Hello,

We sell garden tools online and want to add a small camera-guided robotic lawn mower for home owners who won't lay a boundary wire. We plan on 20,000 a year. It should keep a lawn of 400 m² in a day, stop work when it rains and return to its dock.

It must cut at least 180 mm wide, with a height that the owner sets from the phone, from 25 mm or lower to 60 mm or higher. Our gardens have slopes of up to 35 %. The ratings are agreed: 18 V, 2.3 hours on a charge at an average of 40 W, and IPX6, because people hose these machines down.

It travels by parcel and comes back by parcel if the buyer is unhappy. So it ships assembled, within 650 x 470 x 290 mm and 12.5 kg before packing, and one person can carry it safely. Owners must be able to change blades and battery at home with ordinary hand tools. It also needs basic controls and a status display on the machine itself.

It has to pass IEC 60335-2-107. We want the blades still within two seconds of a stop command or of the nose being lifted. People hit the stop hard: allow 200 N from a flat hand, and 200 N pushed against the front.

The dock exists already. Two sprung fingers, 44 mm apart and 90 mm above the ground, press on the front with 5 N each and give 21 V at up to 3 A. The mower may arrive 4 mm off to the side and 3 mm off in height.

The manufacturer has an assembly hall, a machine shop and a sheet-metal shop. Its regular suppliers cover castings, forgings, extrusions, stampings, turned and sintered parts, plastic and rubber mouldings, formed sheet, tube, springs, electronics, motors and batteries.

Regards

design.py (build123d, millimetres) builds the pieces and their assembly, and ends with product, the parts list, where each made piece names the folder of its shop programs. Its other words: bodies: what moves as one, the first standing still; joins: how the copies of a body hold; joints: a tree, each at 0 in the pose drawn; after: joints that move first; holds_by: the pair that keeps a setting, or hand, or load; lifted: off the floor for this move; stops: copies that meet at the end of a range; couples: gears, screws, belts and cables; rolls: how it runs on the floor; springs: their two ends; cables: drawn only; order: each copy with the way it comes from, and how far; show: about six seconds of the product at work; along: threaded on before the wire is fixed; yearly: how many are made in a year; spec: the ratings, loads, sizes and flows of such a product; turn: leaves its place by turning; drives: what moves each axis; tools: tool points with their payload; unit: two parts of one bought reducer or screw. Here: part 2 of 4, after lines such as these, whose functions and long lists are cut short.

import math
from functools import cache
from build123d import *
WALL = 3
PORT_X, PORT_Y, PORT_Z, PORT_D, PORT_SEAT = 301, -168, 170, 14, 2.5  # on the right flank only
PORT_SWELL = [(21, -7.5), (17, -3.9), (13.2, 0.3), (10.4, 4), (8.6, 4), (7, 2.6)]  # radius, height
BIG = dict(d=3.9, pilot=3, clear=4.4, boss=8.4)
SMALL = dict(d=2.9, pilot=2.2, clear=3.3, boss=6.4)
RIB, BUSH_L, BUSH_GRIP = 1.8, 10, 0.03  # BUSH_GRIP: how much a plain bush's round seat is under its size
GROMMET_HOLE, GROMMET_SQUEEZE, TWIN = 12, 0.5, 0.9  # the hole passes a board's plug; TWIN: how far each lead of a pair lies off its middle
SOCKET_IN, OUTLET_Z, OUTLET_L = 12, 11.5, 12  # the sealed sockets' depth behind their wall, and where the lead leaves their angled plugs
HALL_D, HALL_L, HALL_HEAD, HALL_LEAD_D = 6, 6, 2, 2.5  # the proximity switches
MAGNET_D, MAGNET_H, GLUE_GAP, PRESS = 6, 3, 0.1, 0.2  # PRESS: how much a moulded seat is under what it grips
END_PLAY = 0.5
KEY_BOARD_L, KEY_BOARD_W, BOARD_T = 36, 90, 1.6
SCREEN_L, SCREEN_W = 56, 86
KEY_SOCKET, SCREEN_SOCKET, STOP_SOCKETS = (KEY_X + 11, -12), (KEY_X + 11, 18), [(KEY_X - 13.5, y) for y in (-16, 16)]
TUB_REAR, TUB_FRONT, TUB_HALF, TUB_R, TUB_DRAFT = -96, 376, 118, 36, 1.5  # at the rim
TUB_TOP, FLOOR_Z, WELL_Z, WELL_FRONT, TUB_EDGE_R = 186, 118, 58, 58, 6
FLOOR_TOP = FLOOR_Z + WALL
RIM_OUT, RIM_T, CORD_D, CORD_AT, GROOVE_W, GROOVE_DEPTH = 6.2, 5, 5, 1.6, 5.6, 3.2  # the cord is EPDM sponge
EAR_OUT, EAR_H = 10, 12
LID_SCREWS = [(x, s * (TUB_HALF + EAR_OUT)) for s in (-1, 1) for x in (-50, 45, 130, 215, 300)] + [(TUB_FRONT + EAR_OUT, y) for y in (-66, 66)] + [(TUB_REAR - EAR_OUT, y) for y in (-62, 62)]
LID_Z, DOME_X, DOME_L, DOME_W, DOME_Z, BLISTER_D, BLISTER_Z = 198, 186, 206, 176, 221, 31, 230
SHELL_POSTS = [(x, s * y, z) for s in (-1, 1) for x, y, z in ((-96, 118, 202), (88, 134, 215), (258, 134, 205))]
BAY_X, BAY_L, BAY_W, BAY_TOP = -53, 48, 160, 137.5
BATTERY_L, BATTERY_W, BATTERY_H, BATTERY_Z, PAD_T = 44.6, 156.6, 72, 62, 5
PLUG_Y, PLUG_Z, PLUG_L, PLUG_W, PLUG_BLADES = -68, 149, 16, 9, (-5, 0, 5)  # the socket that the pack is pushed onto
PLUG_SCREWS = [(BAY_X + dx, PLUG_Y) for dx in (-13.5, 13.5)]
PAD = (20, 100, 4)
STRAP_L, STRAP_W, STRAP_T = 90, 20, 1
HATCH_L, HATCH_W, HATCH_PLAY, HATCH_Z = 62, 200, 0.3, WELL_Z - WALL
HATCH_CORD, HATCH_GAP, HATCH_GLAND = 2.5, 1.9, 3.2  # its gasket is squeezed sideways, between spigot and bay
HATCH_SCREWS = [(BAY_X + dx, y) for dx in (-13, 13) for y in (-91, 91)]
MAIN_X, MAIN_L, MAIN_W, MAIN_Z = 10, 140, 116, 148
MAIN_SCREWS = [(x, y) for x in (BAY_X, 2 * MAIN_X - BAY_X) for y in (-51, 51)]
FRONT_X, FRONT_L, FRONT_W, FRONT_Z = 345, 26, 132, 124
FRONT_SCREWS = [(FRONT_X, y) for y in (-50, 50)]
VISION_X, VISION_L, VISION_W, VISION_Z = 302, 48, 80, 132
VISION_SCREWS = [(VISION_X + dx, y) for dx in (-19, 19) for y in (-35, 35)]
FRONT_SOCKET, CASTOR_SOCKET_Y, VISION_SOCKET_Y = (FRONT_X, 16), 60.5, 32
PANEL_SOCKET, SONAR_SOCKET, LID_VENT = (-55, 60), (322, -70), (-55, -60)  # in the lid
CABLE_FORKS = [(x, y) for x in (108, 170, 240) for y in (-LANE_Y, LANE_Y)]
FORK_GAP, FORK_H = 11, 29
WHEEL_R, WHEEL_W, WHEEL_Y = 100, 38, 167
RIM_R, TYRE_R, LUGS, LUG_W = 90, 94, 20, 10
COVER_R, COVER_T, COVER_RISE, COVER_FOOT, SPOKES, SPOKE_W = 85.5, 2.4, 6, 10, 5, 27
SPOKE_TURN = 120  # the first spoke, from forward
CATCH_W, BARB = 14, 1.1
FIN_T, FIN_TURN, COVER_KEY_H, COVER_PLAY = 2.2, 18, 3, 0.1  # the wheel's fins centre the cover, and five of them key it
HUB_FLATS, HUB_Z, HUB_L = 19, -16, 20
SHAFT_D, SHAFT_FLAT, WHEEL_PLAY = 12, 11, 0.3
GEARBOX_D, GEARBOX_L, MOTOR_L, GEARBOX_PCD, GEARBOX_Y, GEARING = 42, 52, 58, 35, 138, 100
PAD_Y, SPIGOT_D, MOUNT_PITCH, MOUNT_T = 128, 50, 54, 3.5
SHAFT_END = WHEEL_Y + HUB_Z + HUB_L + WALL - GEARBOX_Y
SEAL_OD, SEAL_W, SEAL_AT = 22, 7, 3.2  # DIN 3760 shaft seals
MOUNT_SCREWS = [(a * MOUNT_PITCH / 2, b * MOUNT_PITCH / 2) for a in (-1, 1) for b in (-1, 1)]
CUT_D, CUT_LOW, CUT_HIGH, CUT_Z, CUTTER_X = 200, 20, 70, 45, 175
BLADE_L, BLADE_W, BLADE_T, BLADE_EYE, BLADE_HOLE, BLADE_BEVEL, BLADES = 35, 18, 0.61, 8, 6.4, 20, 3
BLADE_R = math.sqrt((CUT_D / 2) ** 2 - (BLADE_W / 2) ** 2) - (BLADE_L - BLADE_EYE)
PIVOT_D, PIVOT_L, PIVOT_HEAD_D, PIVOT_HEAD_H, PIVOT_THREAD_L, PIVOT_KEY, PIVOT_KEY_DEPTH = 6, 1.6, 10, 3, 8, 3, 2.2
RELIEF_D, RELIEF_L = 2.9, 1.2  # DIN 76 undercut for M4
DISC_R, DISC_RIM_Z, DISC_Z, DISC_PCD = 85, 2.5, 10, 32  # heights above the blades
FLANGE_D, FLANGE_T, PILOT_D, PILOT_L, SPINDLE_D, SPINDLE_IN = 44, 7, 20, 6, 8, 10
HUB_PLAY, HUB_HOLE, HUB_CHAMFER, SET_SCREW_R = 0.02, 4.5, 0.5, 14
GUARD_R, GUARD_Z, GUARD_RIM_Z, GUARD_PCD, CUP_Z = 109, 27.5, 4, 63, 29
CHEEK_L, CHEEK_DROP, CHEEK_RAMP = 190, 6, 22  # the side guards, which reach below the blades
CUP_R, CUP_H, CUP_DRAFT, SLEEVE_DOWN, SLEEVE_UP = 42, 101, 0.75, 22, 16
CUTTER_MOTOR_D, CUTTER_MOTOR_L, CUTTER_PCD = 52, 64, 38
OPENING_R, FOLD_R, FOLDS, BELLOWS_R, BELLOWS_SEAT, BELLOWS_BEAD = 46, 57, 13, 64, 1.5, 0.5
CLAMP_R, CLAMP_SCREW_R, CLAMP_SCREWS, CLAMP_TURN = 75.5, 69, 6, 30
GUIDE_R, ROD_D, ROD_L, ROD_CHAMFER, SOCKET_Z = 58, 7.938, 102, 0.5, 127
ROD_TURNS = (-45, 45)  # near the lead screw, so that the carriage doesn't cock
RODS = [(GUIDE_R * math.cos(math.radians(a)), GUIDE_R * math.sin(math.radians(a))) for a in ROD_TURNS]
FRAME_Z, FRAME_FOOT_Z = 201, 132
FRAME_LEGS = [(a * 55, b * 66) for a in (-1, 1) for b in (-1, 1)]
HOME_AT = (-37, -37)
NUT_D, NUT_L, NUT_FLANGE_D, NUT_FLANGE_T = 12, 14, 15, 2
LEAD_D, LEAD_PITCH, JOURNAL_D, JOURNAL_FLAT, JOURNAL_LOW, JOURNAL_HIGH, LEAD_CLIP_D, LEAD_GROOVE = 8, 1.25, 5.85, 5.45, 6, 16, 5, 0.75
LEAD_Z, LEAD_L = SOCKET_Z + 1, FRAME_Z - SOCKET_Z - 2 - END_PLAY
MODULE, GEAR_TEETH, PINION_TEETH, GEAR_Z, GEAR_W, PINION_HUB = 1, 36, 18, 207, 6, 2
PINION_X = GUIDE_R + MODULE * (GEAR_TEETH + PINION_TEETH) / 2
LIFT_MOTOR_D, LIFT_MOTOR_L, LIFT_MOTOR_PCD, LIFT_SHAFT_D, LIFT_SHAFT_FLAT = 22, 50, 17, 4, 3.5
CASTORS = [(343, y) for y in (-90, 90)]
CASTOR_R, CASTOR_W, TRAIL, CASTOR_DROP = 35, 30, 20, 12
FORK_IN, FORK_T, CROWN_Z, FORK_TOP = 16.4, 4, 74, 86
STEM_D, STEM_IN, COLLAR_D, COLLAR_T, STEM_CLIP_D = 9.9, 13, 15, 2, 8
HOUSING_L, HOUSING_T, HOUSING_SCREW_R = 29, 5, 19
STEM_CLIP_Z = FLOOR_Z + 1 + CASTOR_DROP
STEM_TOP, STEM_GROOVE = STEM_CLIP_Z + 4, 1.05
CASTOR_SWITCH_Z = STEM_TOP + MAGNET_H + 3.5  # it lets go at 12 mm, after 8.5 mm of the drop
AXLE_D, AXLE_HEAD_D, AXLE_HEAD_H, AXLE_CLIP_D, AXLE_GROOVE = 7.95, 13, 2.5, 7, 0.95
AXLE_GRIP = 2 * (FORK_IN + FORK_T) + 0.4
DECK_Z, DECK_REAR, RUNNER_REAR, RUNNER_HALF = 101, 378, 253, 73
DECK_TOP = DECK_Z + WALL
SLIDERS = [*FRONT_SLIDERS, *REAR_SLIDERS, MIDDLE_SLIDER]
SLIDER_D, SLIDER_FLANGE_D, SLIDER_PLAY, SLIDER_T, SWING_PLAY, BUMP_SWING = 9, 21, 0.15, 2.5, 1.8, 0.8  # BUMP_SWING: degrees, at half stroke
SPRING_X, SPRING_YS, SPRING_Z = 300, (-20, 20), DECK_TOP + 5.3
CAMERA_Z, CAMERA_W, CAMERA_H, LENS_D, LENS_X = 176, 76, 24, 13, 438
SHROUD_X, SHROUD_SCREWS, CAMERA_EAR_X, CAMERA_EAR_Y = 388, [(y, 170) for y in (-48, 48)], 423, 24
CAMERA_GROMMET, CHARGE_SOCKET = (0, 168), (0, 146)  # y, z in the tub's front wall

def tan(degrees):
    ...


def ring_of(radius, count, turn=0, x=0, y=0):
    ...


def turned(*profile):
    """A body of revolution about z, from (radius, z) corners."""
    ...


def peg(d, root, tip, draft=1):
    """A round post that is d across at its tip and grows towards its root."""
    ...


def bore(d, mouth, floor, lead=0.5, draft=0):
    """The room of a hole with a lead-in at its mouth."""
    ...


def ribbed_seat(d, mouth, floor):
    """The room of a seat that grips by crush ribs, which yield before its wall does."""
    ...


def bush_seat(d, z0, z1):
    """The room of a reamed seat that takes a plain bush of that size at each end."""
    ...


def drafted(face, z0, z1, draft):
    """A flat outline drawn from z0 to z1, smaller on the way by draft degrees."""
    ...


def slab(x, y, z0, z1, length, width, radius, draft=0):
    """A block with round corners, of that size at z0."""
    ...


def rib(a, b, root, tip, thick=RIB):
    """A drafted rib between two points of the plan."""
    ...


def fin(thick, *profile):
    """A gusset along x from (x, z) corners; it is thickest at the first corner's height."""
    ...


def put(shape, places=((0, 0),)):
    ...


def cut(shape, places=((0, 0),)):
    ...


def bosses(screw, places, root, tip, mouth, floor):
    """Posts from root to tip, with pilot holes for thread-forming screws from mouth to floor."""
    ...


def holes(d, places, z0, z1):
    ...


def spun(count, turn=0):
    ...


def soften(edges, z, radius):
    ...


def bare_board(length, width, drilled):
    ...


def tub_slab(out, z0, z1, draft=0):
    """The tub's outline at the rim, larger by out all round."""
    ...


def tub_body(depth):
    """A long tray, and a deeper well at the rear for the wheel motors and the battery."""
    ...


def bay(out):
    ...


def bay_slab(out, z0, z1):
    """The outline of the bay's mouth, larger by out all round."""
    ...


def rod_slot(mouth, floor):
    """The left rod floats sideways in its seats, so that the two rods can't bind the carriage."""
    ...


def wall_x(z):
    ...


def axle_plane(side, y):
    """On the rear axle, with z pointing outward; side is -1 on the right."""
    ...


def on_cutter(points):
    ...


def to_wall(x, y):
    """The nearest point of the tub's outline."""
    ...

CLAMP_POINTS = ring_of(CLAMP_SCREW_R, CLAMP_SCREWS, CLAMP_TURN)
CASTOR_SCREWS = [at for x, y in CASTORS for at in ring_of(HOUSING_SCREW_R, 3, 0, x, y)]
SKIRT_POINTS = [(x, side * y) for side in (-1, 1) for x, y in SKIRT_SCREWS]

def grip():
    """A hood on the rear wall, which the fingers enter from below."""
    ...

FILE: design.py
def make_tub():
    boss_top, guide_z, gland = FLOOR_Z + 13, DECK_TOP + SLIDER_PLAY, HATCH_GAP - HATCH_PLAY
    with BuildPart() as tub:
        add([tub_body(0), grip()])
        add([tub_slab(RIM_OUT, TUB_TOP, TUB_TOP - RIM_T, 1), tub_slab(RIM_OUT - RIM_T * tan(1), TUB_TOP - RIM_T, TUB_TOP - RIM_T - 1.2, 80)])
        add([rib(to_wall(*at) - (Vector(at) - to_wall(*at)) * 0.15, at, TUB_TOP - 4, TUB_TOP - EAR_H + 1, 2) for at in LID_SCREWS])
        bosses(BIG, LID_SCREWS, TUB_TOP, TUB_TOP - EAR_H, TUB_TOP, TUB_TOP - EAR_H)
        # pads for the motor mounts, and posts for the camera shroud
        pads = [axle_plane(side, PAD_Y) for side in (-1, 1)]
        put(peg(SPIGOT_D + 8.6, -15, 0), pads)
        bosses(BIG, [pad * Pos(at) for pad in pads for at in MOUNT_SCREWS], -15, 0, 0, -11.5)
        bosses(BIG, [Plane.YZ * Pos(at) for at in SHROUD_SCREWS], TUB_FRONT - 2, SHROUD_X, SHROUD_X, SHROUD_X - 11.5)
        cut(tub_body(WALL))
        cut(tub_slab(CORD_AT + GROOVE_W / 2, TUB_TOP - GROOVE_DEPTH, TUB_TOP) - tub_slab(CORD_AT - GROOVE_W / 2, TUB_TOP - GROOVE_DEPTH, TUB_TOP))
        cut(peg(SPIGOT_D + 0.2, 0, -18, 0.5) + peg(SPIGOT_D + 5.4, 0, -1.5, 0), pads)
        holes(GROMMET_HOLE, [Plane.YZ * Pos(at) for at in (CAMERA_GROMMET, CHARGE_SOCKET)], TUB_FRONT - 6, TUB_FRONT + 1)
        # floor ribs
        add([rib((x, -TUB_HALF + 6.5), (x, TUB_HALF - 6.5), FLOOR_TOP, FLOOR_TOP + 6) for x in (92, 274)])
        add([rib((92, y), (274, y), FLOOR_TOP, FLOOR_TOP + 6) for y in (-82, 82)])
        add([rib((BAY_X + BAY_L / 2 + 1, y), (WELL_FRONT - 8, y), WELL_Z + WALL, WELL_Z + 13) for y in (-70, 0, 70)])
        # battery bay
        add([bay(WALL), bay_slab(gland + WALL, WELL_Z, WELL_Z + HATCH_GLAND + WALL)])
        cut([bay(0), bay_slab(gland, WELL_Z, WELL_Z + HATCH_GLAND), slab(BAY_X, 0, WELL_Z + 0.5, WELL_Z, BAY_L + 2 * gland, BAY_W + 2 * gland, 6 + gland, -45)])
        cut(slab(BAY_X, PLUG_Y, BAY_TOP, BAY_TOP + WALL, PLUG_L + 0.6, PLUG_W + 0.6, 1))
        bosses(SMALL, PLUG_SCREWS, BAY_TOP + WALL, PLUG_Z, PLUG_Z, PLUG_Z - 8.3)
        bosses(BIG, HATCH_SCREWS, WELL_Z + WALL, WELL_Z + 13, WELL_Z, WELL_Z + 10.8)
        # posts for the boards
        put(peg(11.5, FLOOR_TOP, BAY_TOP + WALL, 3), MAIN_SCREWS[2:])
        cut(peg(6.2, FLOOR_Z, BAY_TOP - 1, 3), MAIN_SCREWS[2:])
        bosses(SMALL, MAIN_SCREWS, BAY_TOP + WALL, MAIN_Z, MAIN_Z, MAIN_Z - 9)
        bosses(SMALL, VISION_SCREWS, FLOOR_TOP, VISION_Z, VISION_Z, VISION_Z - 8.7)
        put(peg(SMALL["boss"], FLOOR_Z, FRONT_Z - 10.7), FRONT_SCREWS)  # keeps their holes blind
        bosses(SMALL, FRONT_SCREWS, FLOOR_TOP, FRONT_Z, FRONT_Z, FRONT_Z - 8.7)
        put(peg(3, FLOOR_TOP, FLOOR_TOP + FORK_H, 0.75), [(x, y + dy) for x, y in CABLE_FORKS for dy in (-FORK_GAP / 2 - 1.8, FORK_GAP / 2 + 1.8)])
        # the cutter's opening, with the seats of the lift
        put(peg(2 * OPENING_R + 5, FLOOR_TOP, SOCKET_Z - 1), [(CUTTER_X, 0)])
        cut(peg(2 * OPENING_R, FLOOR_Z, SOCKET_Z, 1), [(CUTTER_X, 0)])
        put(peg(13.5, FLOOR_TOP, SOCKET_Z), on_cutter([*RODS, (GUIDE_R, 0)]))
        cut(bore(ROD_D - 0.08, SOCKET_Z, FLOOR_TOP), on_cutter(RODS[:1]))
        cut(rod_slot(SOCKET_Z, FLOOR_TOP), on_cutter(RODS[1:]))
        cut(bore(8 - BUSH_GRIP, SOCKET_Z, FLOOR_TOP - 0.5, 0.4), on_cutter([(GUIDE_R, 0)]))
        bosses(BIG, on_cutter(FRAME_LEGS), FLOOR_TOP, FRAME_FOOT_Z, FRAME_FOOT_Z, FLOOR_TOP)
        # blind bosses for what is screwed on from below, and a closed dome over each castor's stem
        bosses(BIG, on_cutter(CLAMP_POINTS) + CASTOR_SCREWS + SKIRT_POINTS, FLOOR_TOP, boss_top, FLOOR_Z, boss_top - 2.2)
        put(peg(23.5, FLOOR_TOP, STEM_TOP + 7), CASTORS)
        put(peg(HALL_D + 4.5, STEM_TOP + 7, CASTOR_SWITCH_Z + HALL_L), CASTORS)
        cut([peg(18.5, FLOOR_Z, STEM_TOP + MAGNET_H + 1), ribbed_seat(HALL_D, CASTOR_SWITCH_Z + HALL_L, CASTOR_SWITCH_Z - 0.2)], CASTORS)
        # the bumper's guide posts and spring pockets
        put(rib((-10, 0), (10, 0), FLOOR_Z + WALL / 2, guide_z), [Pos(at) * turn for at in SLIDERS for turn in (Rot(), Rot(Z=90))])
        bosses(BIG, SLIDERS, FLOOR_Z, guide_z, guide_z, FLOOR_Z - 1)
        pocket = [rib((SPRING_X - 2.5, y), (SPRING_X + 27, y), FLOOR_Z, guide_z + 0.7) for y in (-6.3, 6.3)]
        put([*pocket, rib((SPRING_X - 1.25, -6.3), (SPRING_X - 1.25, 6.3), FLOOR_Z, guide_z + 0.7, 2.6), rib((SPRING_X - 1, 0), (SPRING_X + 27, 0), FLOOR_Z, SPRING_Z + 5.3)], [(0, y) for y in SPRING_YS])
    return tub.part


def cord_gasket(d, length, width, radius):
    with BuildPart() as gasket:
        with BuildSketch(mode=Mode.PRIVATE) as run:
            RectangleRounded(length, width, radius)
        path = run.sketch.wire()
        with BuildSketch(Plane(path @ 0, x_dir=(0, 0, 1), z_dir=path % 0)):
            Circle(d / 2)
        sweep(path=path)
    return gasket.part


def make_lid_gasket():
    return cord_gasket(CORD_D, TUB_FRONT - TUB_REAR + 2 * CORD_AT, 2 * (TUB_HALF + CORD_AT), TUB_R + CORD_AT)


def lid_body(depth):
    with BuildPart() as body:
        add(tub_slab(-WALL - 0.4 - depth, TUB_TOP - 3 - depth, LID_Z - depth, 1.5))
        soften(body.edges(), LID_Z - depth, 4.5 - depth)
        add(slab(DOME_X, 0, TUB_TOP, DOME_Z - depth, DOME_L - 2 * depth, DOME_W - 2 * depth, 20 - depth, 3))
        soften(body.edges(), DOME_Z - depth, 4.5 - depth)
        put(peg(BLISTER_D - 2 * depth, DOME_Z - depth, BLISTER_Z - depth, 3), on_cutter(RODS))  # over the guide rods' sockets
        soften(body.edges(), BLISTER_Z - depth, 4.5 - depth)
    return body.part


def make_lid():
    top = TUB_TOP + WALL
    with BuildPart() as lid:
        add(lid_body(0) & slab(DOME_X, 0, TUB_TOP, BLISTER_Z + 1, 700, 400, 0))
        add([tub_slab(RIM_OUT, TUB_TOP, top), tub_slab(-WALL - 0.4, TUB_TOP, TUB_TOP - 3, 6)])
        put(peg(12, TUB_TOP, top, 0), LID_SCREWS)
        for x, y, z in SHELL_POSTS:  # hollow towers that carry the shell
            foot = to_wall(x, y)
            put(peg(25, TUB_TOP, top, 0) + peg(15.5, TUB_TOP, z, 3), [(x, y)])
            add(rib(foot + (foot - Vector(x, y)) * 0.35, (x, y), top, LID_Z - 4, 2.2))
            cut(peg(10.3, TUB_TOP, z - WALL, 3) + peg(BIG["clear"], TUB_TOP, z, 0), [(x, y)])
        add([rib((TUB_REAR + 14, y), (DOME_X - DOME_L / 2 + 3, y), LID_Z, LID_Z + 5) for y in (-25, 25)])
        cut(lid_body(WALL))
        holes(BIG["clear"], LID_SCREWS, TUB_TOP, top)
        holes(GROMMET_HOLE, [PANEL_SOCKET, SONAR_SOCKET, LID_VENT], LID_Z - WALL, LID_Z)
    return lid.part


def make_battery_hatch():
    with BuildPart() as hatch:
        add(slab(BAY_X, 0, HATCH_Z, WELL_Z, HATCH_L, HATCH_W, 12))
        add(bay_slab(-HATCH_PLAY, WELL_Z, BATTERY_Z) - bay_slab(-HATCH_PLAY - WALL, BATTERY_Z, WELL_Z))  # the spigot, which carries the pack
        put(fin(2.2, (-27, HATCH_Z), (27, HATCH_Z), (19, HATCH_Z - 6), (-19, HATCH_Z - 6)), [(BAY_X, 30 * k) for k in range(-2, 3)])  # skids
        holes(BIG["clear"], HATCH_SCREWS, HATCH_Z, WELL_Z)
    return hatch.part


def make_hatch_gasket():
    out = HATCH_GAP / 2 - HATCH_PLAY
    return cord_gasket(HATCH_CORD, BAY_L + 2 * out, BAY_W + 2 * out, 6 + out)


def make_battery_pad():
    with BuildPart() as pad:
        with BuildSketch():
            RectangleRounded(*PAD)
        extrude(amount=PAD_T)
    return pad.part


# ---------------------------------------------------------------- rear wheels
def make_motor_mount():
    """z = 0 is the face that lies on the tub."""
    seat, r = GEARBOX_Y - PAD_Y, SPIGOT_D / 2
    with BuildPart() as mount:
        add(slab(0, 0, 0, MOUNT_T, MOUNT_PITCH + 13, MOUNT_PITCH + 13, 6.5, 1))
        add(turned((0, -8), (r - 0.7, -8), (r - 0.1, -7), (r, 0), (r - 0.3, seat + MOUNT_T - 1), (r - 1.3, seat + MOUNT_T), (13.5, seat + MOUNT_T), (13.3, seat + 10.5), (0, seat + 10.5)))
        cut(peg(GEARBOX_D + 0.4, -8, seat, 1))
        cut([bore(SEAL_OD - PRESS, seat + 10.5, seat + SEAL_AT), bore(SEAL_OD, seat, seat + 2.1, 0.3), peg(SEAL_OD - 4, seat, seat + SEAL_AT, 0)])
        put(fin(2.2, (r - 1, MOUNT_T), (r + 8, MOUNT_T), (r - 1, seat + 2)), spun(4))
        holes(4.3, ring_of(GEARBOX_PCD / 2, 4, 45), seat, seat + MOUNT_T)
        holes(BIG["clear"], MOUNT_SCREWS, 0, MOUNT_T)
    return mount.part


def flatted(d, flat, z0, z1):
    """A shaft with one flat, which faces +x."""
    return peg(d, z0, z1, 0) - slab(flat, 0, z0, z1, d, d, 0)


def hexagon(flats, z0, z1, draft):
    with BuildSketch() as outline:
        RegularPolygon(flats / 2, 6, major_radius=False, rotation=30)
        fillet(outline.vertices(), 1.5)
    return drafted(outline.sketch.face(), z0, z1, draft)


def make_drive_hub():
    """Carries the torque from the shaft's flat into the wheel's hexagon."""
    with BuildPart() as hub:
        add(hexagon(HUB_FLATS, 0, HUB_L, 1))
        cut(flatted(SHAFT_D + 0.06, SHAFT_FLAT + 0.06, 0, HUB_L))
    return hub.part


def rim_profile():
    half, drop = WHEEL_W / 2, WHEEL_W / 2 * tan(1)
    return [(RIM_R - drop, -half), (RIM_R, 0), (RIM_R - drop, half)]


def catch_window():
    return slab(COVER_R + 0.4, 0, -WHEEL_W / 2, COVER_FOOT + 3.1, 4.6, CATCH_W + 2, 0, 1)


def make_wheel():
    half, inner, end = WHEEL_W / 2, RIM_R - 3.3, HUB_Z + HUB_L
    with BuildPart() as wheel:
        add(turned(*rim_profile(), (inner + 0.4, half), (inner, WALL / 2), (0, WALL / 2), (0, -WALL / 2), (inner, -WALL / 2), (inner + 0.4, -half)))
        add([peg(27, 0, HUB_Z), peg(27, 0, end + WALL)])
        put(fin(FIN_T, (12, 0), (inner + 1, 0), (inner + 1, 4 - half), (12, HUB_Z + 1)), spun(2 * SPOKES, FIN_TURN))
        seat, key = COVER_R + COVER_PLAY, COVER_FOOT + COVER_KEY_H
        centring = [(12, 0), (inner + 1, 0), (inner + 1, key + 4), (seat + 0.1, key + 1), (seat + 0.1, key)]
        put(fin(FIN_T, *centring, (seat, COVER_FOOT), (inner - 10, COVER_FOOT), (12, end + 1)), spun(SPOKES, -FIN_TURN))
        put(fin(FIN_T, *centring, (inner - 6, key), (inner - 10, COVER_FOOT), (12, end + 1)), spun(SPOKES, FIN_TURN))
        catch = Solid.revolve(Face(Wire.make_polygon([(r, 0, z) for r, z in ((COVER_R + 0.4, COVER_FOOT + 3.1), (inner + 1, COVER_FOOT + 3.1), (inner + 1, COVER_FOOT + 8), (COVER_R + 0.4, COVER_FOOT + 4.6))])), 8, Axis.Z)
        put(catch, spun(SPOKES, -4))
        cut(catch_window(), spun(SPOKES))
        cut(hexagon(HUB_FLATS + 0.1, HUB_Z, end, 1))
        holes(SHAFT_D + 0.3, [(0, 0)], end, end + WALL)
    return wheel.part


def make_tyre():
    half = WHEEL_W / 2
    with BuildPart() as tyre:
        add(turned(*rim_profile(), (TYRE_R - 1.5, half), (TYRE_R - 0.4, half - 1.5), (TYRE_R, 0), (TYRE_R - 0.4, 1.5 - half), (TYRE_R - 1.5, -half)))
        sections = [(0, WHEEL_R, LUG_W), (half - 5, WHEEL_R - 0.4, LUG_W - 0.6), (half - 0.5, WHEEL_R - 3.5, LUG_W - 1)]
        for side in (-1, 1):  # two staggered rows of lugs
            lug = Solid.make_loft([Wire.make_polygon([(RIM_R + 1, -w / 2 - 1, side * z), (r, -w / 2 + 2, side * z), (r, w / 2 - 2, side * z), (RIM_R + 1, w / 2 + 1, side * z)]) for z, r, w in sections], ruled=True)
            put(lug, spun(LUGS, -SPOKE_TURN - 90 + (side < 0) * 180 / LUGS))
    return tyre.part


def cover_body(depth):
    """The dished cover with its five spokes, or what lies deeper in it than depth."""
    top = WHEEL_W / 2 - depth
    with BuildPart() as body:
        with BuildSketch(Plane.XZ):
            with BuildLine():
                ThreePointArc((0, top + COVER_RISE), (COVER_R / 2, top + COVER_RISE * 0.7), (COVER_R - 1.4 - depth * 0.6, top - 0.6))
                Polyline((COVER_R - 1.4 - depth * 0.6, top - 0.6), (COVER_R - 0.2 - depth * 0.8, top - 2 + depth * 0.6), (COVER_R - depth * 0.8, COVER_FOOT - depth), (0, COVER_FOOT - depth), (0, top + COVER_RISE))
            make_face()
        revolve(axis=Axis.Z)
        apex = (SPOKE_W / 2 - depth * 0.4) / math.sin(math.pi / SPOKES)
        with BuildSketch(mode=Mode.PRIVATE) as field:
            Polygon((apex, 0), (apex + 80, -80 * tan(180 / SPOKES)), (apex + 80, 80 * tan(180 / SPOKES)), align=None)
            fillet(field.vertices(), 4 + depth * 0.4)
        cut(drafted(field.sketch.face(), top + 0.2, top + COVER_RISE + 0.2, -42), spun(SPOKES, 180 / SPOKES))
    return body.part


def cover_notch():
    """Straddles one of the wheel's keys, so that the barbs meet their catches and stay under them."""
    return slab(COVER_R - 1, 0, COVER_FOOT, COVER_FOOT + COVER_KEY_H + 0.3, 6, FIN_T + 2 * COVER_PLAY, 0, 2)


def make_wheel_cover():
    with BuildPart() as cover:
        add(cover_body(0))
        fillet(cover.edges().filter_by(lambda e: e.geom_type not in (GeomType.LINE, GeomType.CIRCLE)), 3)  # the spokes' edges
        cut(cover_body(COVER_T))
        barb = Solid.revolve(Face(Wire.make_polygon([(r, 0, z) for r, z in ((COVER_R - 1, COVER_FOOT), (COVER_R + 0.1, COVER_FOOT), (COVER_R + BARB, COVER_FOOT + 2.5), (COVER_R + BARB, COVER_FOOT + 3), (COVER_R - 1, COVER_FOOT + 3))])), 7, Axis.Z)
        put(barb, spun(SPOKES, -3.5))
        cut(cover_notch(), spun(SPOKES, FIN_TURN))
    return cover.part


# ---------------------------------------------------------------- castors
def fork_side():
    with BuildSketch(Plane.XZ) as side:
        with BuildLine():
            Polyline((-TRAIL - 10, CASTOR_R), (-TRAIL - 2, CROWN_Z + FORK_T), (12, CROWN_Z + FORK_T), (13, CROWN_Z), (-TRAIL + 8, CASTOR_R - 6))
            RadiusArc((-TRAIL + 8, CASTOR_R - 6), (-TRAIL - 10, CASTOR_R), 10)
        make_face()
    return side.sketch


def fork_gap(out):
    with BuildPart() as gap:
        add(slab(0, 0, CASTOR_R - 15, CROWN_Z + out, 90, 2 * (FORK_IN + out + 15 * tan(0.6)), 0, 0.6))
        fillet(gap.edges().filter_by(Axis.X).group_by(Axis.Z)[-1], 2 + out)
    return gap.part


def make_castor_fork():
    with BuildPart() as fork:
        extrude(fork_side(), amount=30, both=True)
        add(fork_gap(FORK_T) - fork_gap(0), mode=Mode.INTERSECT)
        add([peg(16.5, CROWN_Z + 1, FORK_TOP), peg(16.5, CROWN_Z + 1, FORK_TOP - STEM_IN - 2)])
        put(fin(2.6, (7, CROWN_Z + 3), (16, CROWN_Z + 3), (7, FORK_TOP - 1)), spun(4, 90)[:3])
        cut(bore(STEM_D - 0.1, FORK_TOP, FORK_TOP - STEM_IN - 2))
        cut(Plane.XZ * Pos(-TRAIL, CASTOR_R) * peg(AXLE_D + 0.1, -30, 30, 0))
    return fork.part


def make_castor_wheel():
    half = CASTOR_W / 2
    with BuildPart() as wheel:
        with BuildSketch(Plane.XZ):
            with BuildLine():
                Spline((CASTOR_R, 0), (CASTOR_R - 0.8, half * 0.6), (CASTOR_R - 2.4, half - 1))
                Polyline((CASTOR_R - 2.4, half - 1), (CASTOR_R - 3, half), (CASTOR_R - 4, half), (CASTOR_R - 4.3, 1.5), (14.2, 1.5), (13.8, half), (11.4, half), (11 - PRESS / 2, half - 0.4), (11 - PRESS / 2, half - 7), (9.9, half - 7), (9.7, 0), (CASTOR_R, 0))  # seat for a 608
            make_face()
        revolve(axis=Axis.Z)
        put(fin(RIB, (13, 0), (CASTOR_R - 3, 0), (CASTOR_R - 3, half - 5), (13, half - 2)), spun(6))
        mirror(about=Plane.XY)
    return wheel.part


def make_castor_housing():
    """z = 0 is the face that lies under the tub."""
    with BuildPart() as housing:
        with BuildSketch():
            with PolarLocations(HOUSING_SCREW_R, 3):
                Circle(6)
            make_hull()
        extrude(amount=-HOUSING_T, taper=1)
        add(peg(18, -HOUSING_T, -HOUSING_L))
        put(fin(2.2, (8, -HOUSING_T), (14.5, -HOUSING_T), (8, 4 - HOUSING_L)), spun(3, 60))
        cut(bush_seat(12, -HOUSING_L, 0))
        holes(BIG["clear"], ring_of(HOUSING_SCREW_R, 3), -HOUSING_T, 0)
    return housing.part

def clip_groove(d, z, width):
    """For a DIN 6799 clip."""
    return turned((d / 2, z), (d, z), (d, z + width), (d / 2, z + width))


STEM = [(0, -STEM_IN), (STEM_D / 2 - 0.5, -STEM_IN), (STEM_D / 2, 0.8 - STEM_IN), (STEM_D / 2, 0), (COLLAR_D / 2, 0), (COLLAR_D / 2, COLLAR_T), (STEM_D / 2, COLLAR_T),
        (STEM_D / 2, STEM_TOP - FORK_TOP - 0.8), (STEM_D / 2 - 0.5, STEM_TOP - FORK_TOP), (0, STEM_TOP - FORK_TOP)]
AXLE = [(0, -AXLE_GRIP - 3), (AXLE_D / 2 - 0.5, -AXLE_GRIP - 3), (AXLE_D / 2, -AXLE_GRIP - 2.2), (AXLE_D / 2, 0), (AXLE_HEAD_D / 2, 0), (AXLE_HEAD_D / 2, AXLE_HEAD_H - 0.5), (AXLE_HEAD_D / 2 - 0.5, AXLE_HEAD_H), (0, AXLE_HEAD_H)]


def make_castor_stem():
    """z = 0 is the collar's underside; the lower end is knurled."""
    with BuildPart() as stem:
        add(turned(*STEM))
        cut(clip_groove(STEM_CLIP_D, STEM_CLIP_Z - FORK_TOP, STEM_GROOVE))
    return stem.part


def make_castor_axle():
    with BuildPart() as axle:
        add(turned(*AXLE))
        cut(clip_groove(AXLE_CLIP_D, -AXLE_GRIP, -AXLE_GROOVE))
    return axle.part


# ---------------------------------------------------------------- cutter and lift
GUARD_POINTS, CUTTER_POINTS, DISC_POINTS = ring_of(GUARD_PCD / 2, 4), ring_of(CUTTER_PCD / 2, 4, 45), ring_of(DISC_PCD / 2, 3, 60)


def cup_room():
    return peg(2 * (CUP_R - WALL), CUP_H, WALL, CUP_DRAFT)


def make_cutter_cup():
    """z = 0 is the underside of its floor."""
    under, ears = CUP_H - WALL, [(*RODS[0], 22), (*RODS[1], 22), (GUIDE_R, 0, 22), (*HOME_AT, 14)]
    with BuildPart() as cup:
        add([peg(2 * CUP_R, CUP_H, 0, CUP_DRAFT), peg(27, 0, -7)])
        with BuildSketch(Plane.XY.offset(under)):
            Circle(CUP_R + 6)
            for x, y, width in ears:
                SlotCenterPoint((x / 2, y / 2), (x, y), width)
        extrude(amount=WALL)
        put([peg(15.5, under, CUP_H - SLEEVE_DOWN), peg(15.5, CUP_H, CUP_H + SLEEVE_UP)], RODS)
        put(peg(17.5, under, CUP_H - NUT_L - 1), [(GUIDE_R, 0)])
        put(peg(10.5, under, under - 2), [HOME_AT])
        add(rib((CUP_R - 1, 0), (GUIDE_R - 6.5, 0), under, CUP_H - NUT_L, 2.4))
        put([rib((CUP_R - 1.5, y), (GUIDE_R - 3, y), under, CUP_H - SLEEVE_DOWN + 1, 2.4) for y in (-5.5, 5.5)], [Rot(Z=a) for a in ROD_TURNS])
        cut(cup_room())
        cut(bush_seat(10, CUP_H - SLEEVE_DOWN, CUP_H + SLEEVE_UP), RODS)
        cut(bore(NUT_D - 0.1, CUP_H - NUT_L - 1, CUP_H), [(GUIDE_R, 0)])
        cut(ribbed_seat(MAGNET_D, CUP_H, CUP_H - MAGNET_H), [HOME_AT])
        cut([bore(SEAL_OD - PRESS, -SEAL_W, 0), bore(SEAL_OD, WALL, WALL - 2, 0.3), peg(SEAL_OD - 4, 0, WALL, 0)])
        bosses(BIG, GUARD_POINTS, WALL, 13, 0, 10.8)
        holes(4.3, CUTTER_POINTS, 0, WALL)
    return cup.part


def make_cutter_guard():
    """z = 0 is the blades' underside."""
    hole, step, rim, end = FLANGE_D / 2 + 2.5, GUARD_PCD / 2 + 4.5, GUARD_RIM_Z, CHEEK_L / 2
    with BuildPart() as guard:
        add(turned((hole, CUP_Z), (step, CUP_Z), (step + 0.7, GUARD_Z), (GUARD_R - 13, GUARD_Z), (GUARD_R - 3, GUARD_Z - 6), (GUARD_R - 0.05, rim + WALL), (GUARD_R, rim),
                   (GUARD_R - WALL, rim), (GUARD_R - 5.7, GUARD_Z - 7.8), (GUARD_R - 13.8, GUARD_Z - WALL), (step + 1.5, GUARD_Z - WALL), (step - 0.1, CUP_Z - WALL), (hole, CUP_Z - WALL)))
        put(fin(RIB, (step + 5, GUARD_Z - 1), (GUARD_R - 12, GUARD_Z - 1), (GUARD_R - 5, GUARD_Z - 7.5), (step + 12, GUARD_Z - 7.5)), spun(8, 22.5))
        # a straight cheek on each side, ramped at both ends, leaves the whole cutting width open to the grass
        add(slab(0, 0, rim, rim + WALL, CHEEK_L + 4, 2 * (GUARD_R + WALL), 2, 1) - peg(2 * GUARD_R - WALL, rim, rim + WALL, 0))
        put(fin(WALL, (-end, rim), (end, rim), (end - CHEEK_RAMP, -CHEEK_DROP), (CHEEK_RAMP / 2 - end, -CHEEK_DROP)), [(0, side * (GUARD_R + WALL / 2)) for side in (-1, 1)])
        holes(BIG["clear"], GUARD_POINTS, CUP_Z - WALL, CUP_Z)
    return guard.part


def make_cutter_hub():
    """z = 0 is the face that the disc lies on."""
    with BuildPart() as hub:
        with BuildSketch(Plane.XZ):
            Polygon((0, -PILOT_L), (PILOT_D / 2, -PILOT_L), (PILOT_D / 2, 0), (FLANGE_D / 2, 0), (FLANGE_D / 2, FLANGE_T), (0, FLANGE_T), align=None)
        revolve(axis=Axis.Z)
        chamfer([e for e in hub.edges().filter_by(GeomType.CIRCLE) if e.radius > PILOT_D / 2 + 1 or e.arc_center.Z < -1], HUB_CHAMFER)
        cut([bore(SPINDLE_D + HUB_PLAY, FLANGE_T, FLANGE_T - SPINDLE_IN), peg(HUB_HOLE, -PILOT_L, FLANGE_T, 0)])
        holes(4, DISC_POINTS, 0, FLANGE_T)  # M4
        cut([peg(4, 0, SET_SCREW_R, 0), peg(HUB_HOLE, SET_SCREW_R, FLANGE_D, 0)], [Plane.YZ * Pos(0, FLANGE_T / 2)])  # M4 set screw, onto the spindle's flat
    return hub.part


def make_cutter_disc():
    """z = 0 is the blades' underside."""
    r, pivots = PILOT_D / 2 + 0.1, ring_of(BLADE_R, BLADES)
    with BuildPart() as disc:
        add(turned((r, DISC_Z), (28, DISC_Z), (50, DISC_RIM_Z), (DISC_R - 0.2, DISC_RIM_Z), (DISC_R, DISC_RIM_Z + 0.2), (DISC_R - 0.2, DISC_RIM_Z + 7), (DISC_R - 2.4, DISC_RIM_Z + 7), (DISC_R - 2.6, DISC_RIM_Z + WALL),
                   (50.5, DISC_RIM_Z + WALL), (28.5, DISC_Z + WALL), (r, DISC_Z + WALL)))
        put(fin(RIB, (46, DISC_RIM_Z + 2), (DISC_R - 1.5, DISC_RIM_Z + 2), (DISC_R - 1.5, DISC_RIM_Z + 6), (33, DISC_Z + 0.5)), spun(2 * BLADES))
        put([peg(11, DISC_RIM_Z + 1, PIVOT_L), peg(10.5, DISC_RIM_Z + 1, PIVOT_L + 9.5)], pivots)
        cut([peg(5, PIVOT_L, PIVOT_L + 8, 0), peg(4.4, PIVOT_L, PIVOT_L + 9.5, 0)], pivots)  # M4 heat-set inserts
        holes(4.4, DISC_POINTS, DISC_Z, DISC_Z + WALL)
    return disc.part


def make_blade():
    """The origin is the pivot; both long edges cut."""
    reach, run = BLADE_L - BLADE_EYE, BLADE_T / tan(BLADE_BEVEL)
    with BuildPart() as blade:
        with BuildSketch(Plane.YZ.offset(-BLADE_EYE)):
            Polygon((-BLADE_W / 2, 0), (BLADE_W / 2, 0), (BLADE_W / 2 - run, BLADE_T), (run - BLADE_W / 2, BLADE_T), align=None)
        extrude(amount=BLADE_EYE + reach)
        holes(BLADE_HOLE, [(0, 0)], 0, BLADE_T)
    return blade.part


PIVOT_HEAD = [(0, -PIVOT_HEAD_H), (PIVOT_HEAD_D / 2 - 0.6, -PIVOT_HEAD_H), (PIVOT_HEAD_D / 2, 0.6 - PIVOT_HEAD_H), (PIVOT_HEAD_D / 2, 0), (PIVOT_D / 2, 0)]


def make_blade_screw():
    """z = 0 is the head's face that the blade lies on; M4 above the shoulder."""
    tip = PIVOT_L + PIVOT_THREAD_L
    with BuildPart() as screw:
        add(turned(*PIVOT_HEAD, (PIVOT_D / 2, PIVOT_L), (RELIEF_D / 2, PIVOT_L), (RELIEF_D / 2, PIVOT_L + RELIEF_L), (2, PIVOT_L + RELIEF_L), (2, tip - 0.4), (1.6, tip), (0, tip)))
        with BuildSketch(Plane.XY.offset(-PIVOT_HEAD_H)):
            RegularPolygon(PIVOT_KEY / 2, 6, major_radius=False)
        extrude(amount=PIVOT_KEY_DEPTH, mode=Mode.SUBTRACT)
    return screw.part


BELLOWS_L = FLOOR_Z - CUT_Z - GUARD_Z


def fold_line():
    """The middle of the bellows' wall, from the top down."""
    top, bottom = -BELLOWS_SEAT, BELLOWS_SEAT - BELLOWS_L
    return [(OPENING_R + 1.3 if k % 2 else FOLD_R - 1.3, top + (bottom - top) * k / FOLDS) for k in range(FOLDS + 1)]


def make_bellows():
    """z = 0 lies under the tub's floor. Each flange seals by a bead."""
    folds, lip, flange = fold_line(), GUARD_PCD / 2 + 5.4, BELLOWS_SEAT - BELLOWS_L
    bead = turned((BELLOWS_R - 4, 0), (BELLOWS_R - 2, 0), (BELLOWS_R - 2.5, BELLOWS_BEAD), (BELLOWS_R - 3.5, BELLOWS_BEAD))
    lower_bead = turned((lip + 0.8, flange), (lip + 2.8, flange), (lip + 2.3, flange + BELLOWS_BEAD), (lip + 1.3, flange + BELLOWS_BEAD))
    with BuildPart() as bellows:
        add(turned((FOLD_R - 2.6, 0), (BELLOWS_R, 0), (BELLOWS_R, -BELLOWS_SEAT), *[(r + 1.3, z) for r, z in folds], (OPENING_R + 2.6, -BELLOWS_L), (lip, -BELLOWS_L), (lip, flange), *[(r - 1.3, z) for r, z in folds[::-1]]))
        add([bead, lower_bead])
    return bellows.part


def make_bellows_ring():
    """z = 0 lies under the tub's floor."""
    under = -BELLOWS_SEAT - 2.5
    with BuildPart() as ring:
        add(turned((FOLD_R + 1, under), (CLAMP_R - 2, under), (CLAMP_R - 1.9, under - 5), (CLAMP_R - 0.15, under - 5), (CLAMP_R, 0), (BELLOWS_R + 1, 0), (BELLOWS_R + 1, -BELLOWS_SEAT), (FOLD_R + 1, -BELLOWS_SEAT)))
        holes(BIG["clear"], CLAMP_POINTS, under, 0)
    return ring.part


def frame_leg(depth):
    return peg(15 - 2 * depth * 0.85, FRAME_Z + WALL, FRAME_FOOT_Z + depth, 1.2)


def make_lift_frame():
    """Stands about the cutter's axis."""
    top, arch, rod_top = FRAME_Z + WALL, FRAME_Z + SLEEVE_UP, FLOOR_TOP + ROD_L + END_PLAY
    with BuildPart() as frame:
        with BuildSketch(Plane.XY.offset(FRAME_Z)):
            RectangleRounded(2 * FRAME_LEGS[-1][0] + 26, 2 * FRAME_LEGS[-1][1] + 26, 13)
            with Locations((PINION_X - 10, 0)):
                RectangleRounded(54, 52, 12)
            Circle(CUP_R - 6, mode=Mode.SUBTRACT)
        extrude(amount=WALL)
        add(turned((CUP_R - 6, top), (CUP_R - 4, top), (CUP_R - 4.1, top + 2), (CUP_R - 5.9, top + 2)))
        add([rib((-48, y), (48, y), FRAME_Z, FRAME_Z - 10, 2) for y in (-FRAME_LEGS[-1][1] - 6, FRAME_LEGS[-1][1] + 6)])
        put(frame_leg(0), FRAME_LEGS)
        cut([frame_leg(WALL), peg(BIG["clear"], FRAME_FOOT_Z, top, 0)], FRAME_LEGS)
        put([peg(22.5, top, arch + 2.5), peg(13.5, arch + 2.5, rod_top + 2.5)], RODS)  # towers that the carriage's sleeves rise into
        cut(peg(17.5, FRAME_Z, arch), RODS)
        cut(bore(ROD_D + 0.15, arch, rod_top), RODS[:1])
        cut(rod_slot(arch, rod_top), RODS[1:])
        put(peg(12.5, top, FRAME_Z + 5), [(GUIDE_R, 0)])
        cut(bore(8 - BUSH_GRIP, FRAME_Z, FRAME_Z + 5, 0.4), [(GUIDE_R, 0)])
        holes(12.1, [(PINION_X, 0)], FRAME_Z, top)
        holes(2.8, ring_of(LIFT_MOTOR_PCD / 2, 4, 45, PINION_X), FRAME_Z, top)
        put(peg(10.5, top, top + 4), [HOME_AT])
        cut(ribbed_seat(HALL_D, top + 4, FRAME_Z), [HOME_AT])
    return frame.part


def make_guide_rod():
    with BuildPart() as rod:
        with BuildSketch():
            Circle(ROD_D / 2)
        extrude(amount=ROD_L)
        chamfer(rod.edges().filter_by(GeomType.CIRCLE), ROD_CHAMFER)
    return rod.part


LEAD_GROOVE_Z = GEAR_Z + GEAR_W + 0.1 - LEAD_Z


def make_lead_screw():
    """z = 0 is the lower shoulder; M8 between the shoulders."""
    r, j, top = LEAD_D / 2, JOURNAL_D / 2, LEAD_L + JOURNAL_HIGH
    with BuildPart() as screw:
        add(turned((0, -JOURNAL_LOW), (j - 0.4, -JOURNAL_LOW), (j, 0.4 - JOURNAL_LOW), (j, 0), (r - 0.4, 0), (r, 0.4), (r, LEAD_L - 0.4), (r - 0.4, LEAD_L), (j, LEAD_L), (j, top - 0.4), (j - 0.4, top), (0, top)))
        cut(clip_groove(LEAD_CLIP_D, LEAD_GROOVE_Z, LEAD_GROOVE))
        cut(slab(JOURNAL_FLAT - j + 2, 0, GEAR_Z - LEAD_Z, top, 4, LEAD_D, 0))
    return screw.part


def make_lift_nut():
    """z = 0 is the flange's upper face; M8 inside, knurled outside."""
    r = NUT_D / 2
    with BuildPart() as nut:
        add(turned((0, -NUT_FLANGE_T), (NUT_FLANGE_D / 2, -NUT_FLANGE_T), (NUT_FLANGE_D / 2, 0), (r, 0), (r, NUT_L - 0.5), (r - 0.5, NUT_L), (0, NUT_L)))
        holes(LEAD_D, [(0, 0)], -NUT_FLANGE_T, NUT_L)
    return nut.part


def gear_outline(teeth, backlash=0.15):
    """Involute teeth of 20 degrees; the first points along +x."""
    pitch = MODULE * teeth / 2
    base, root, tip = pitch * math.cos(math.radians(20)), pitch - 1.25 * MODULE, pitch + MODULE
    involute = lambda r: math.tan(a := math.acos(min(base / r, 1))) - a
    half = lambda r: (math.pi * MODULE / 2 - backlash) / (2 * pitch) + involute(pitch) - involute(r)
    radii, edges = [root + (tip - root) * k / 5 for k in range(6)], []
    flank = lambda k, side: [Vector(r * math.cos(a := 2 * math.pi * k / teeth + side * half(r)), r * math.sin(a)) for r in radii]
    for k in range(teeth):
        rise, fall = flank(k, -1), flank(k, 1)
        edges += [Edge.make_spline(rise), Edge.make_line(rise[-1], fall[-1]), Edge.make_spline(fall[::-1]), Edge.make_line(fall[0], flank(k + 1, -1)[0])]
    return Face(Wire(edges))


def make_lift_gear():
    rim = MODULE * GEAR_TEETH / 2 - 3.8
    with BuildPart() as gear:
        extrude(gear_outline(GEAR_TEETH), amount=GEAR_W, dir=(0, 0, 1))
        cut([turned((5.5, z), (rim, z), (rim - 0.2, z + way * 1.8), (5.7, z + way * 1.8)) for z, way in ((0, 1), (GEAR_W, -1))])
        cut(flatted(JOURNAL_D + 0.12, JOURNAL_FLAT + 0.12, 0, GEAR_W))
    return gear.part


def make_lift_pinion():
    with BuildPart() as pinion:
        extrude(gear_outline(PINION_TEETH), amount=GEAR_W, dir=(0, 0, 1))
        cut(turned((3.9, GEAR_W), (6, GEAR_W), (5.8, 2), (4.1, 2)))
        add(peg(7.6, 0, -PINION_HUB))  # stands on the step of the shaft's flat
        cut(flatted(LIFT_SHAFT_D - 0.08, LIFT_SHAFT_FLAT - 0.08, -PINION_HUB, GEAR_W))
    return pinion.part


# ---------------------------------------------------------------- bought parts
def headed_screw(d, length, head_d, head_h, tip, key=0):
    """A screw with a cross recess, or with a hexagon socket of that key; tip: the length of its point."""
    crown = head_h * (0.1 if key and head_h >= d else 0.5)
    with BuildPart() as screw:
        add(turned((0, -length), (max(d / 2 - tip, 0.4), -length), (d / 2, tip - length), (d / 2, 0), (head_d / 2, 0), (head_d / 2, head_h - crown), (head_d / 2 - crown * 0.85, head_h), (0, head_h)))
        with BuildSketch(Plane.XY.offset(head_h)):
            if key:
                RegularPolygon(key / 2, 6, major_radius=False)
            else:
                Rectangle(d, d / 4)
                Rectangle(d / 4, d)
        extrude(amount=-head_h * 0.55, mode=Mode.SUBTRACT)
    return screw.part


def make_housing_screw():
    return headed_screw(3.9, 13, 7.4, 3.2, 3.1)


def make_slider_screw():
    return headed_screw(3.9, 16, 7.4, 3.2, 3.1)


def make_board_screw():
    return headed_screw(2.9, 9.5, 5.5, 2.4, 2.3)


def make_tray_screw():
    return headed_screw(2.9, 13, 5.5, 2.4, 2.3)


def make_motor_screw():
    return headed_screw(4, 10, 7, 4, 0.4, 3)


def make_disc_screw():
    return headed_screw(4, 10, 7.6, 2.2, 0.4, 2.5)


def make_wheel_screw():
    return headed_screw(6, 12, 10, 6, 0.6, 5)


def make_lift_motor_screw():
    return headed_screw(2.5, 6, 5, 2.1, 0.3)


def make_set_screw():
    with BuildPart() as screw:
        add(turned((0, -10), (1.55, -10), (2, -9.5), (2, 0), (0, 0)))
        with BuildSketch():
            RegularPolygon(1, 6, major_radius=False)
        extrude(amount=-2, mode=Mode.SUBTRACT)
    return screw.part


def plain_ring(inner, outer, height):
    with BuildPart() as ring:
        with BuildSketch():
            Circle(outer / 2)
            Circle(inner / 2, mode=Mode.SUBTRACT)
        extrude(amount=height)
    return ring.part


def e_clip(groove, outer, thick):
    with BuildPart() as clip:
        with BuildSketch():
            Circle(outer / 2)
            Circle(groove / 2, mode=Mode.SUBTRACT)
            Polygon((0, -groove * 0.42), (outer / 2, -groove * 0.5), (outer / 2, groove * 0.5), (0, groove * 0.42), align=None, mode=Mode.SUBTRACT)
        extrude(amount=thick)
    return clip.part


def flanged_bush(inner, length, flange):
    with BuildPart() as bush:
        add(turned((inner / 2, 1 - length), (inner / 2 + 0.6, 1 - length), (inner / 2 + 1, 1.7 - length), (inner / 2 + 1, 0), (flange / 2, 0), (flange / 2, 1), (inner / 2 + 0.3, 1), (inner / 2, 0.7)))
    return bush.part


def shaft_seal(d):
    """z = 0 is the face towards the weather."""
    r, out = d / 2, SEAL_OD / 2
    with BuildPart() as seal:
        add(turned((out - 0.4, 0), (out, 0.7), (out, SEAL_W - 0.7), (out - 0.4, SEAL_W), (out - 1.4, SEAL_W), (out - 1.4, 2), (r + 2.1, 2), (r + 2.5, 6.2), (r + 1.6, 6.6), (r, 5), (r + 1.4, 2), (r + 1.5, 0)))
    return seal.part


def o_ring(inner, cord):
    with BuildPart() as ring:
        Torus((inner + cord) / 2, cord / 2)
    return ring.part


def make_magnet():
    with BuildPart() as magnet:
        add(peg(MAGNET_D, 0, MAGNET_H, 0))
    return magnet.part


def grommet_shape():
    r, waist = GROMMET_HOLE / 2, GROMMET_HOLE / 2 + GROMMET_SQUEEZE
    return turned((0, 2), (r + 1, 2), (r + 2, 1), (r + 2, 0), (waist, 0), (waist, -WALL), (r + 1.2, -WALL), (r, -WALL - 2), (0, -WALL - 2))


def grommet(d):
    """Moulded onto its lead, whose board plug goes through the hole ahead of it."""
    with BuildPart() as plug:
        add(grommet_shape())
        holes(d, [(0, 0)], -WALL - 2, 2)
    return plug.part


def make_sealed_socket():
    """z = 0 is the outer face of its wall; a flat keys the plug."""
    with BuildPart() as socket:
        add([grommet_shape(), peg(10, -WALL - 2, -SOCKET_IN, 0)])
        cut(flatted(8, 7, -6, 2))
    return socket.part


def make_sealed_plug():
    """Stands about its socket's origin; the lead leaves along +x."""
    with BuildPart() as plug:
        add([flatted(8, 7, -5.5, 2), peg(11, 2, OUTLET_Z + 4, 0), Plane.YZ * Pos(0, OUTLET_Z) * peg(7, 0, OUTLET_L, 0)])
    return plug.part


def make_vent():
    with BuildPart() as vent:
        add([grommet_shape(), peg(13, 2, 5)])
        holes(6, [(0, 0)], -WALL - 2, 2)
        cut(slab(5, 0, 2, 3.5, 6, 3, 0), spun(4))
    return vent.part


def make_wheel_gearbox():
    """z = 0 is the mounting face."""
    r = GEARBOX_D / 2
    with BuildPart() as box:
        add(turned((SHAFT_D / 2 + 0.03, 2), (SEAL_OD / 2 - 0.1, 2), (SEAL_OD / 2 - 0.1, 0), (r - 0.6, 0), (r, -0.6), (r, -14), (r - 0.4, -14.3), (r, -14.6), (r, -GEARBOX_L), (4.1, -GEARBOX_L), (4.1, -34), (16.2, -34), (16.2, -18), (SHAFT_D / 2 + 0.03, -18)))
        holes(4, ring_of(GEARBOX_PCD / 2, 4, 45), -8, 0)
    return box.part


def make_wheel_shaft():
    """The gearbox's last planet carrier and its shaft."""
    shoulder = SHAFT_END - WALL - HUB_L - WHEEL_PLAY
    with BuildPart() as shaft:
        add([peg(32, -33.8, -18.1, 0), peg(SHAFT_D, -18.1, shoulder, 0), flatted(SHAFT_D, SHAFT_FLAT, shoulder, SHAFT_END)])
        holes(6, [(0, 0)], SHAFT_END - 14, SHAFT_END)
    return shaft.part


def make_wheel_motor():
    r, back = GEARBOX_D / 2, -GEARBOX_L - MOTOR_L
    with BuildPart() as motor:
        add(turned((4.03, -GEARBOX_L), (r - 0.3, -GEARBOX_L), (r - 0.3, back + 10), (r, back + 10), (r, back + 1), (r - 1, back), (0, back), (0, back + 2), (4.03, back + 2), (4.03, back + 12), (10.5, back + 12), (10.5, -GEARBOX_L - 7), (4.03, -GEARBOX_L - 7)))
        put(peg(8, r - 2, r + 3, 0), [Plane((0, 0, back + 6), z_dir=(0, 1, 0))])  # the lead's outlet
    return motor.part


def make_wheel_rotor():
    back = -GEARBOX_L - MOTOR_L
    with BuildPart() as rotor:
        add([peg(8, back + 2.2, -34.1, 0), peg(20, back + 12.1, -GEARBOX_L - 7.1, 0)])
    return rotor.part


def make_cutter_motor():
    """z = 0 is the mounting face; the shaft points down."""
    r, top, s = CUTTER_MOTOR_D / 2, CUTTER_MOTOR_L, SPINDLE_D / 2 + 0.03
    with BuildPart() as motor:
        add(turned((s, -2), (SEAL_OD / 2 - 0.1, -2), (SEAL_OD / 2 - 0.1, 0), (r - 0.6, 0), (r, 0.6), (r, 12), (r - 0.5, 12), (r - 0.5, top - 14), (r, top - 14), (r, top - 1), (r - 1, top), (0, top), (0, top - 3), (s, top - 3), (s, top - 14), (13.5, top - 14), (13.5, 12), (s, 12)))
        holes(4, CUTTER_POINTS, 0, 8)
        put(peg(9, top, top + 3, 0), [(15, 0)])  # the lead's outlet
    return motor.part


def make_cutter_rotor():
    end = DISC_Z + WALL + FLANGE_T - SPINDLE_IN - CUP_Z - WALL
    with BuildPart() as rotor:
        add([peg(26, 12.1, CUTTER_MOTOR_L - 14.1, 0), peg(SPINDLE_D, end + SPINDLE_IN, CUTTER_MOTOR_L - 3.2, 0), flatted(SPINDLE_D, SPINDLE_D - 0.5, end, end + SPINDLE_IN)])
        holes(4, [(0, 0)], end, end + 9)
    return rotor.part


def make_lift_motor():
    r = LIFT_MOTOR_D / 2
    with BuildPart() as motor:
        add(turned((2.05, 2), (6, 2), (6, 0), (r - 0.4, 0), (r, -0.4), (r, -18), (r - 0.4, -18.3), (r, -18.6), (r, 0.7 - LIFT_MOTOR_L), (r - 0.7, -LIFT_MOTOR_L), (0, -LIFT_MOTOR_L), (0, -4), (2.05, -4)))
        holes(2.5, ring_of(LIFT_MOTOR_PCD / 2, 4, 45), -4, 0)
        add(peg(LIFT_MOTOR_D - 1, -LIFT_MOTOR_L, -LIFT_MOTOR_L - 4, 0))  # encoder, with the lead's outlet
    return motor.part


def make_lift_motor_shaft():
    step = GEAR_Z - PINION_HUB - FRAME_Z
    with BuildPart() as shaft:
        add([peg(LIFT_SHAFT_D, -4, step, 0), flatted(LIFT_SHAFT_D, LIFT_SHAFT_FLAT, step, step + PINION_HUB + GEAR_W)])
    return shaft.part


def make_hall_switch():
    """z = 0 is the sensing face; the lead leaves the side of its head."""
    with BuildPart() as switch:
        add(turned((0, 0), (HALL_D / 2 - 0.4, 0), (HALL_D / 2, 0.4), (HALL_D / 2, HALL_L), (HALL_D / 2 + 1, HALL_L), (HALL_D / 2 + 1, HALL_L + HALL_HEAD), (0, HALL_L + HALL_HEAD)))
    return switch.part


def make_battery():
    """Two rows of 18650 cells and the protection board between two end caps."""
    pitch = 18.8
    with BuildPart() as pack:
        add([slab(0, 0, z, z + 12, BATTERY_L, BATTERY_W, 5) for z in (0, BATTERY_H - 12)])
        put(peg(18.2, 12, BATTERY_H - 12, 0), [(a * pitch / 2, (k - 3.5) * pitch) for a in (-1, 1) for k in range(8)][1:])
        add(slab(-pitch / 2, -3.5 * pitch, 12, BATTERY_H - 12, 17, 6, 0))
        cut(slab(0, PLUG_Y, BATTERY_H - 9, BATTERY_H, 1.4, 7, 0), [(x, 0) for x in PLUG_BLADES])  # sprung sockets: plus, thermistor, minus
        # the webbing strap that it is pulled out by, anchored in the lower cap and folded flat under it
        add([slab(0, (STRAP_T - STRAP_L) / 2, -2, 0, STRAP_W, STRAP_T, 0), slab(0, 0, -2 - STRAP_T, -2, STRAP_W, STRAP_L, 0)])
    return pack.part


def make_battery_socket():
    """z = 0 is the underside of its flange."""
    mouth = BAY_TOP - PLUG_Z
    with BuildPart() as socket:
        add([slab(0, 0, 0, 2, 35, 12, 4), slab(0, 0, mouth, 0, PLUG_L, PLUG_W, 1)])
        put(slab(0, 0, mouth - 11.5, mouth, 0.8, 6, 0), [(x, 0) for x in PLUG_BLADES])
        holes(3.4, [(x - BAY_X, 0) for x, y in PLUG_SCREWS], 0, 2)
    return socket.part


def make_display():
    with BuildPart() as display:
        add(slab(0, 0, 0, -4, SCREEN_L + 6, SCREEN_W + 6, 1))
        add(slab(0, 0, 0, 1.2, SCREEN_L - 1, SCREEN_W - 1, 0.5))
        add(slab(-SCREEN_L / 2 + 8, SCREEN_SOCKET[1], -4, -6, 6, 16, 0))  # socket
    return display.part


def make_camera():
    """z = 0 is the front of its ears; it looks along +z."""
    with BuildPart() as camera:
        add([slab(0, 0, -12, 4, 34, 16, 2), slab(0, 0, -2.5, 0, 2 * CAMERA_EAR_Y + 8, 8, 3.5), peg(LENS_D, 4, LENS_X - CAMERA_EAR_X, 0), peg(7, -12, -15, 0)])
        cut(peg(7, LENS_X - CAMERA_EAR_X, LENS_X - CAMERA_EAR_X - 0.8, 45))
        holes(3.2, [(y, 0) for y in (-CAMERA_EAR_Y, CAMERA_EAR_Y)], -3, 0)
    return camera.part


def make_vision_computer():
    with BuildPart() as computer:
        add(bare_board(VISION_L, VISION_W, [(x - VISION_X, y, 3.2) for x, y in VISION_SCREWS]))
        add(slab(0, 0, BOARD_T, 6, 34, 46, 1))
        put(slab(0, 0, 6, 20, 34, 1.6, 0), [(0, 5.5 * k) for k in range(-4, 5)])  # heat sink
        put(slab(0, 0, BOARD_T, 8, 14, 6, 0.5), [(0, -VISION_SOCKET_Y), (0, VISION_SOCKET_Y)])  # sockets
    return computer.part


def make_side_sensor():
    """The sleeve's lip snaps out over the edge of the port."""
    r, edge = PORT_D / 2 + 0.2, PORT_SWELL[-1][1]
    with BuildPart() as sensor:
        add(turned((0, 1), (r - 1.8, 1), (r - 1.2, edge + 1), (r - 0.4, edge + 1.2), (r + 0.4, edge + 0.6), (r, edge), (r, -PORT_SEAT - 0.1), (9, -PORT_SEAT - 0.1), (9, -18), (3.5, -18), (3.5, -21), (0, -21)))
    return sensor.part


def make_ring_terminal():
    with BuildPart() as terminal:
        add([peg(6, 0, 0.6, 0), slab(-5, 0, 0, 0.6, 8, 3.4, 0), Plane.YZ * Pos(0, 2) * peg(4, -14, -7, 0) + slab(-10.5, 0, 0, 1, 7, 2, 0)])
        holes(3.2, [(0, 0)], 0, 0.6)
    return terminal.part


def down(x, y, z):
    """The place of a piece whose z points down."""
    return Location((x, y, z), (180, 0, 0))


def facing(way, x, y, z):
    """The place of a piece whose z points forward (1) or backward (-1)."""
    return Plane((x, y, z), x_dir=(0, way, 0), z_dir=(way, 0, 0)).location


def in_front_wall(y, z):
    return facing(1, wall_x(z), y, z) * Rot(X=TUB_DRAFT)


def drive_at(side, y):
    """The place of what turns with a wheel."""
    return Plane((0, side * y, WHEEL_R), x_dir=(math.cos(math.radians(SPOKE_TURN)), 0, math.sin(math.radians(SPOKE_TURN))), z_dir=(0, side, 0)).location


def castor_at(pivot, y, side=1):
    """On a castor's axle, y from its middle, with z pointing to that side."""
    return Plane((pivot[0] - TRAIL, pivot[1] + y, CASTOR_R), x_dir=(0, 0, 1), z_dir=(0, side, 0)).location


SIDES = (-1, 1)
CUTTER = Pos(CUTTER_X, 0, CUT_Z)
CUP = CUTTER * Pos(0, 0, CUP_Z)
CUP_TOP = CUT_Z + CUP_Z + CUP_H
LEAD_X = CUTTER_X + GUIDE_R
HUB_AT = CUT_Z + DISC_Z + WALL
BLADE_PLACES = [CUTTER * turn * Pos(BLADE_R, 0) for turn in spun(BLADES)]
SLIDER_Z = DECK_Z - SLIDER_PLAY - SLIDER_T
GEARBOXES = [axle_plane(side, GEARBOX_Y).location for side in SIDES]
PANEL_PLUG, SONAR_PLUG, CHARGE_PLUG = Location((*PANEL_SOCKET, LID_Z), (0, 0, -90)), Location((*SONAR_SOCKET, LID_Z), (0, 0, 90)), in_front_wall(*CHARGE_SOCKET)
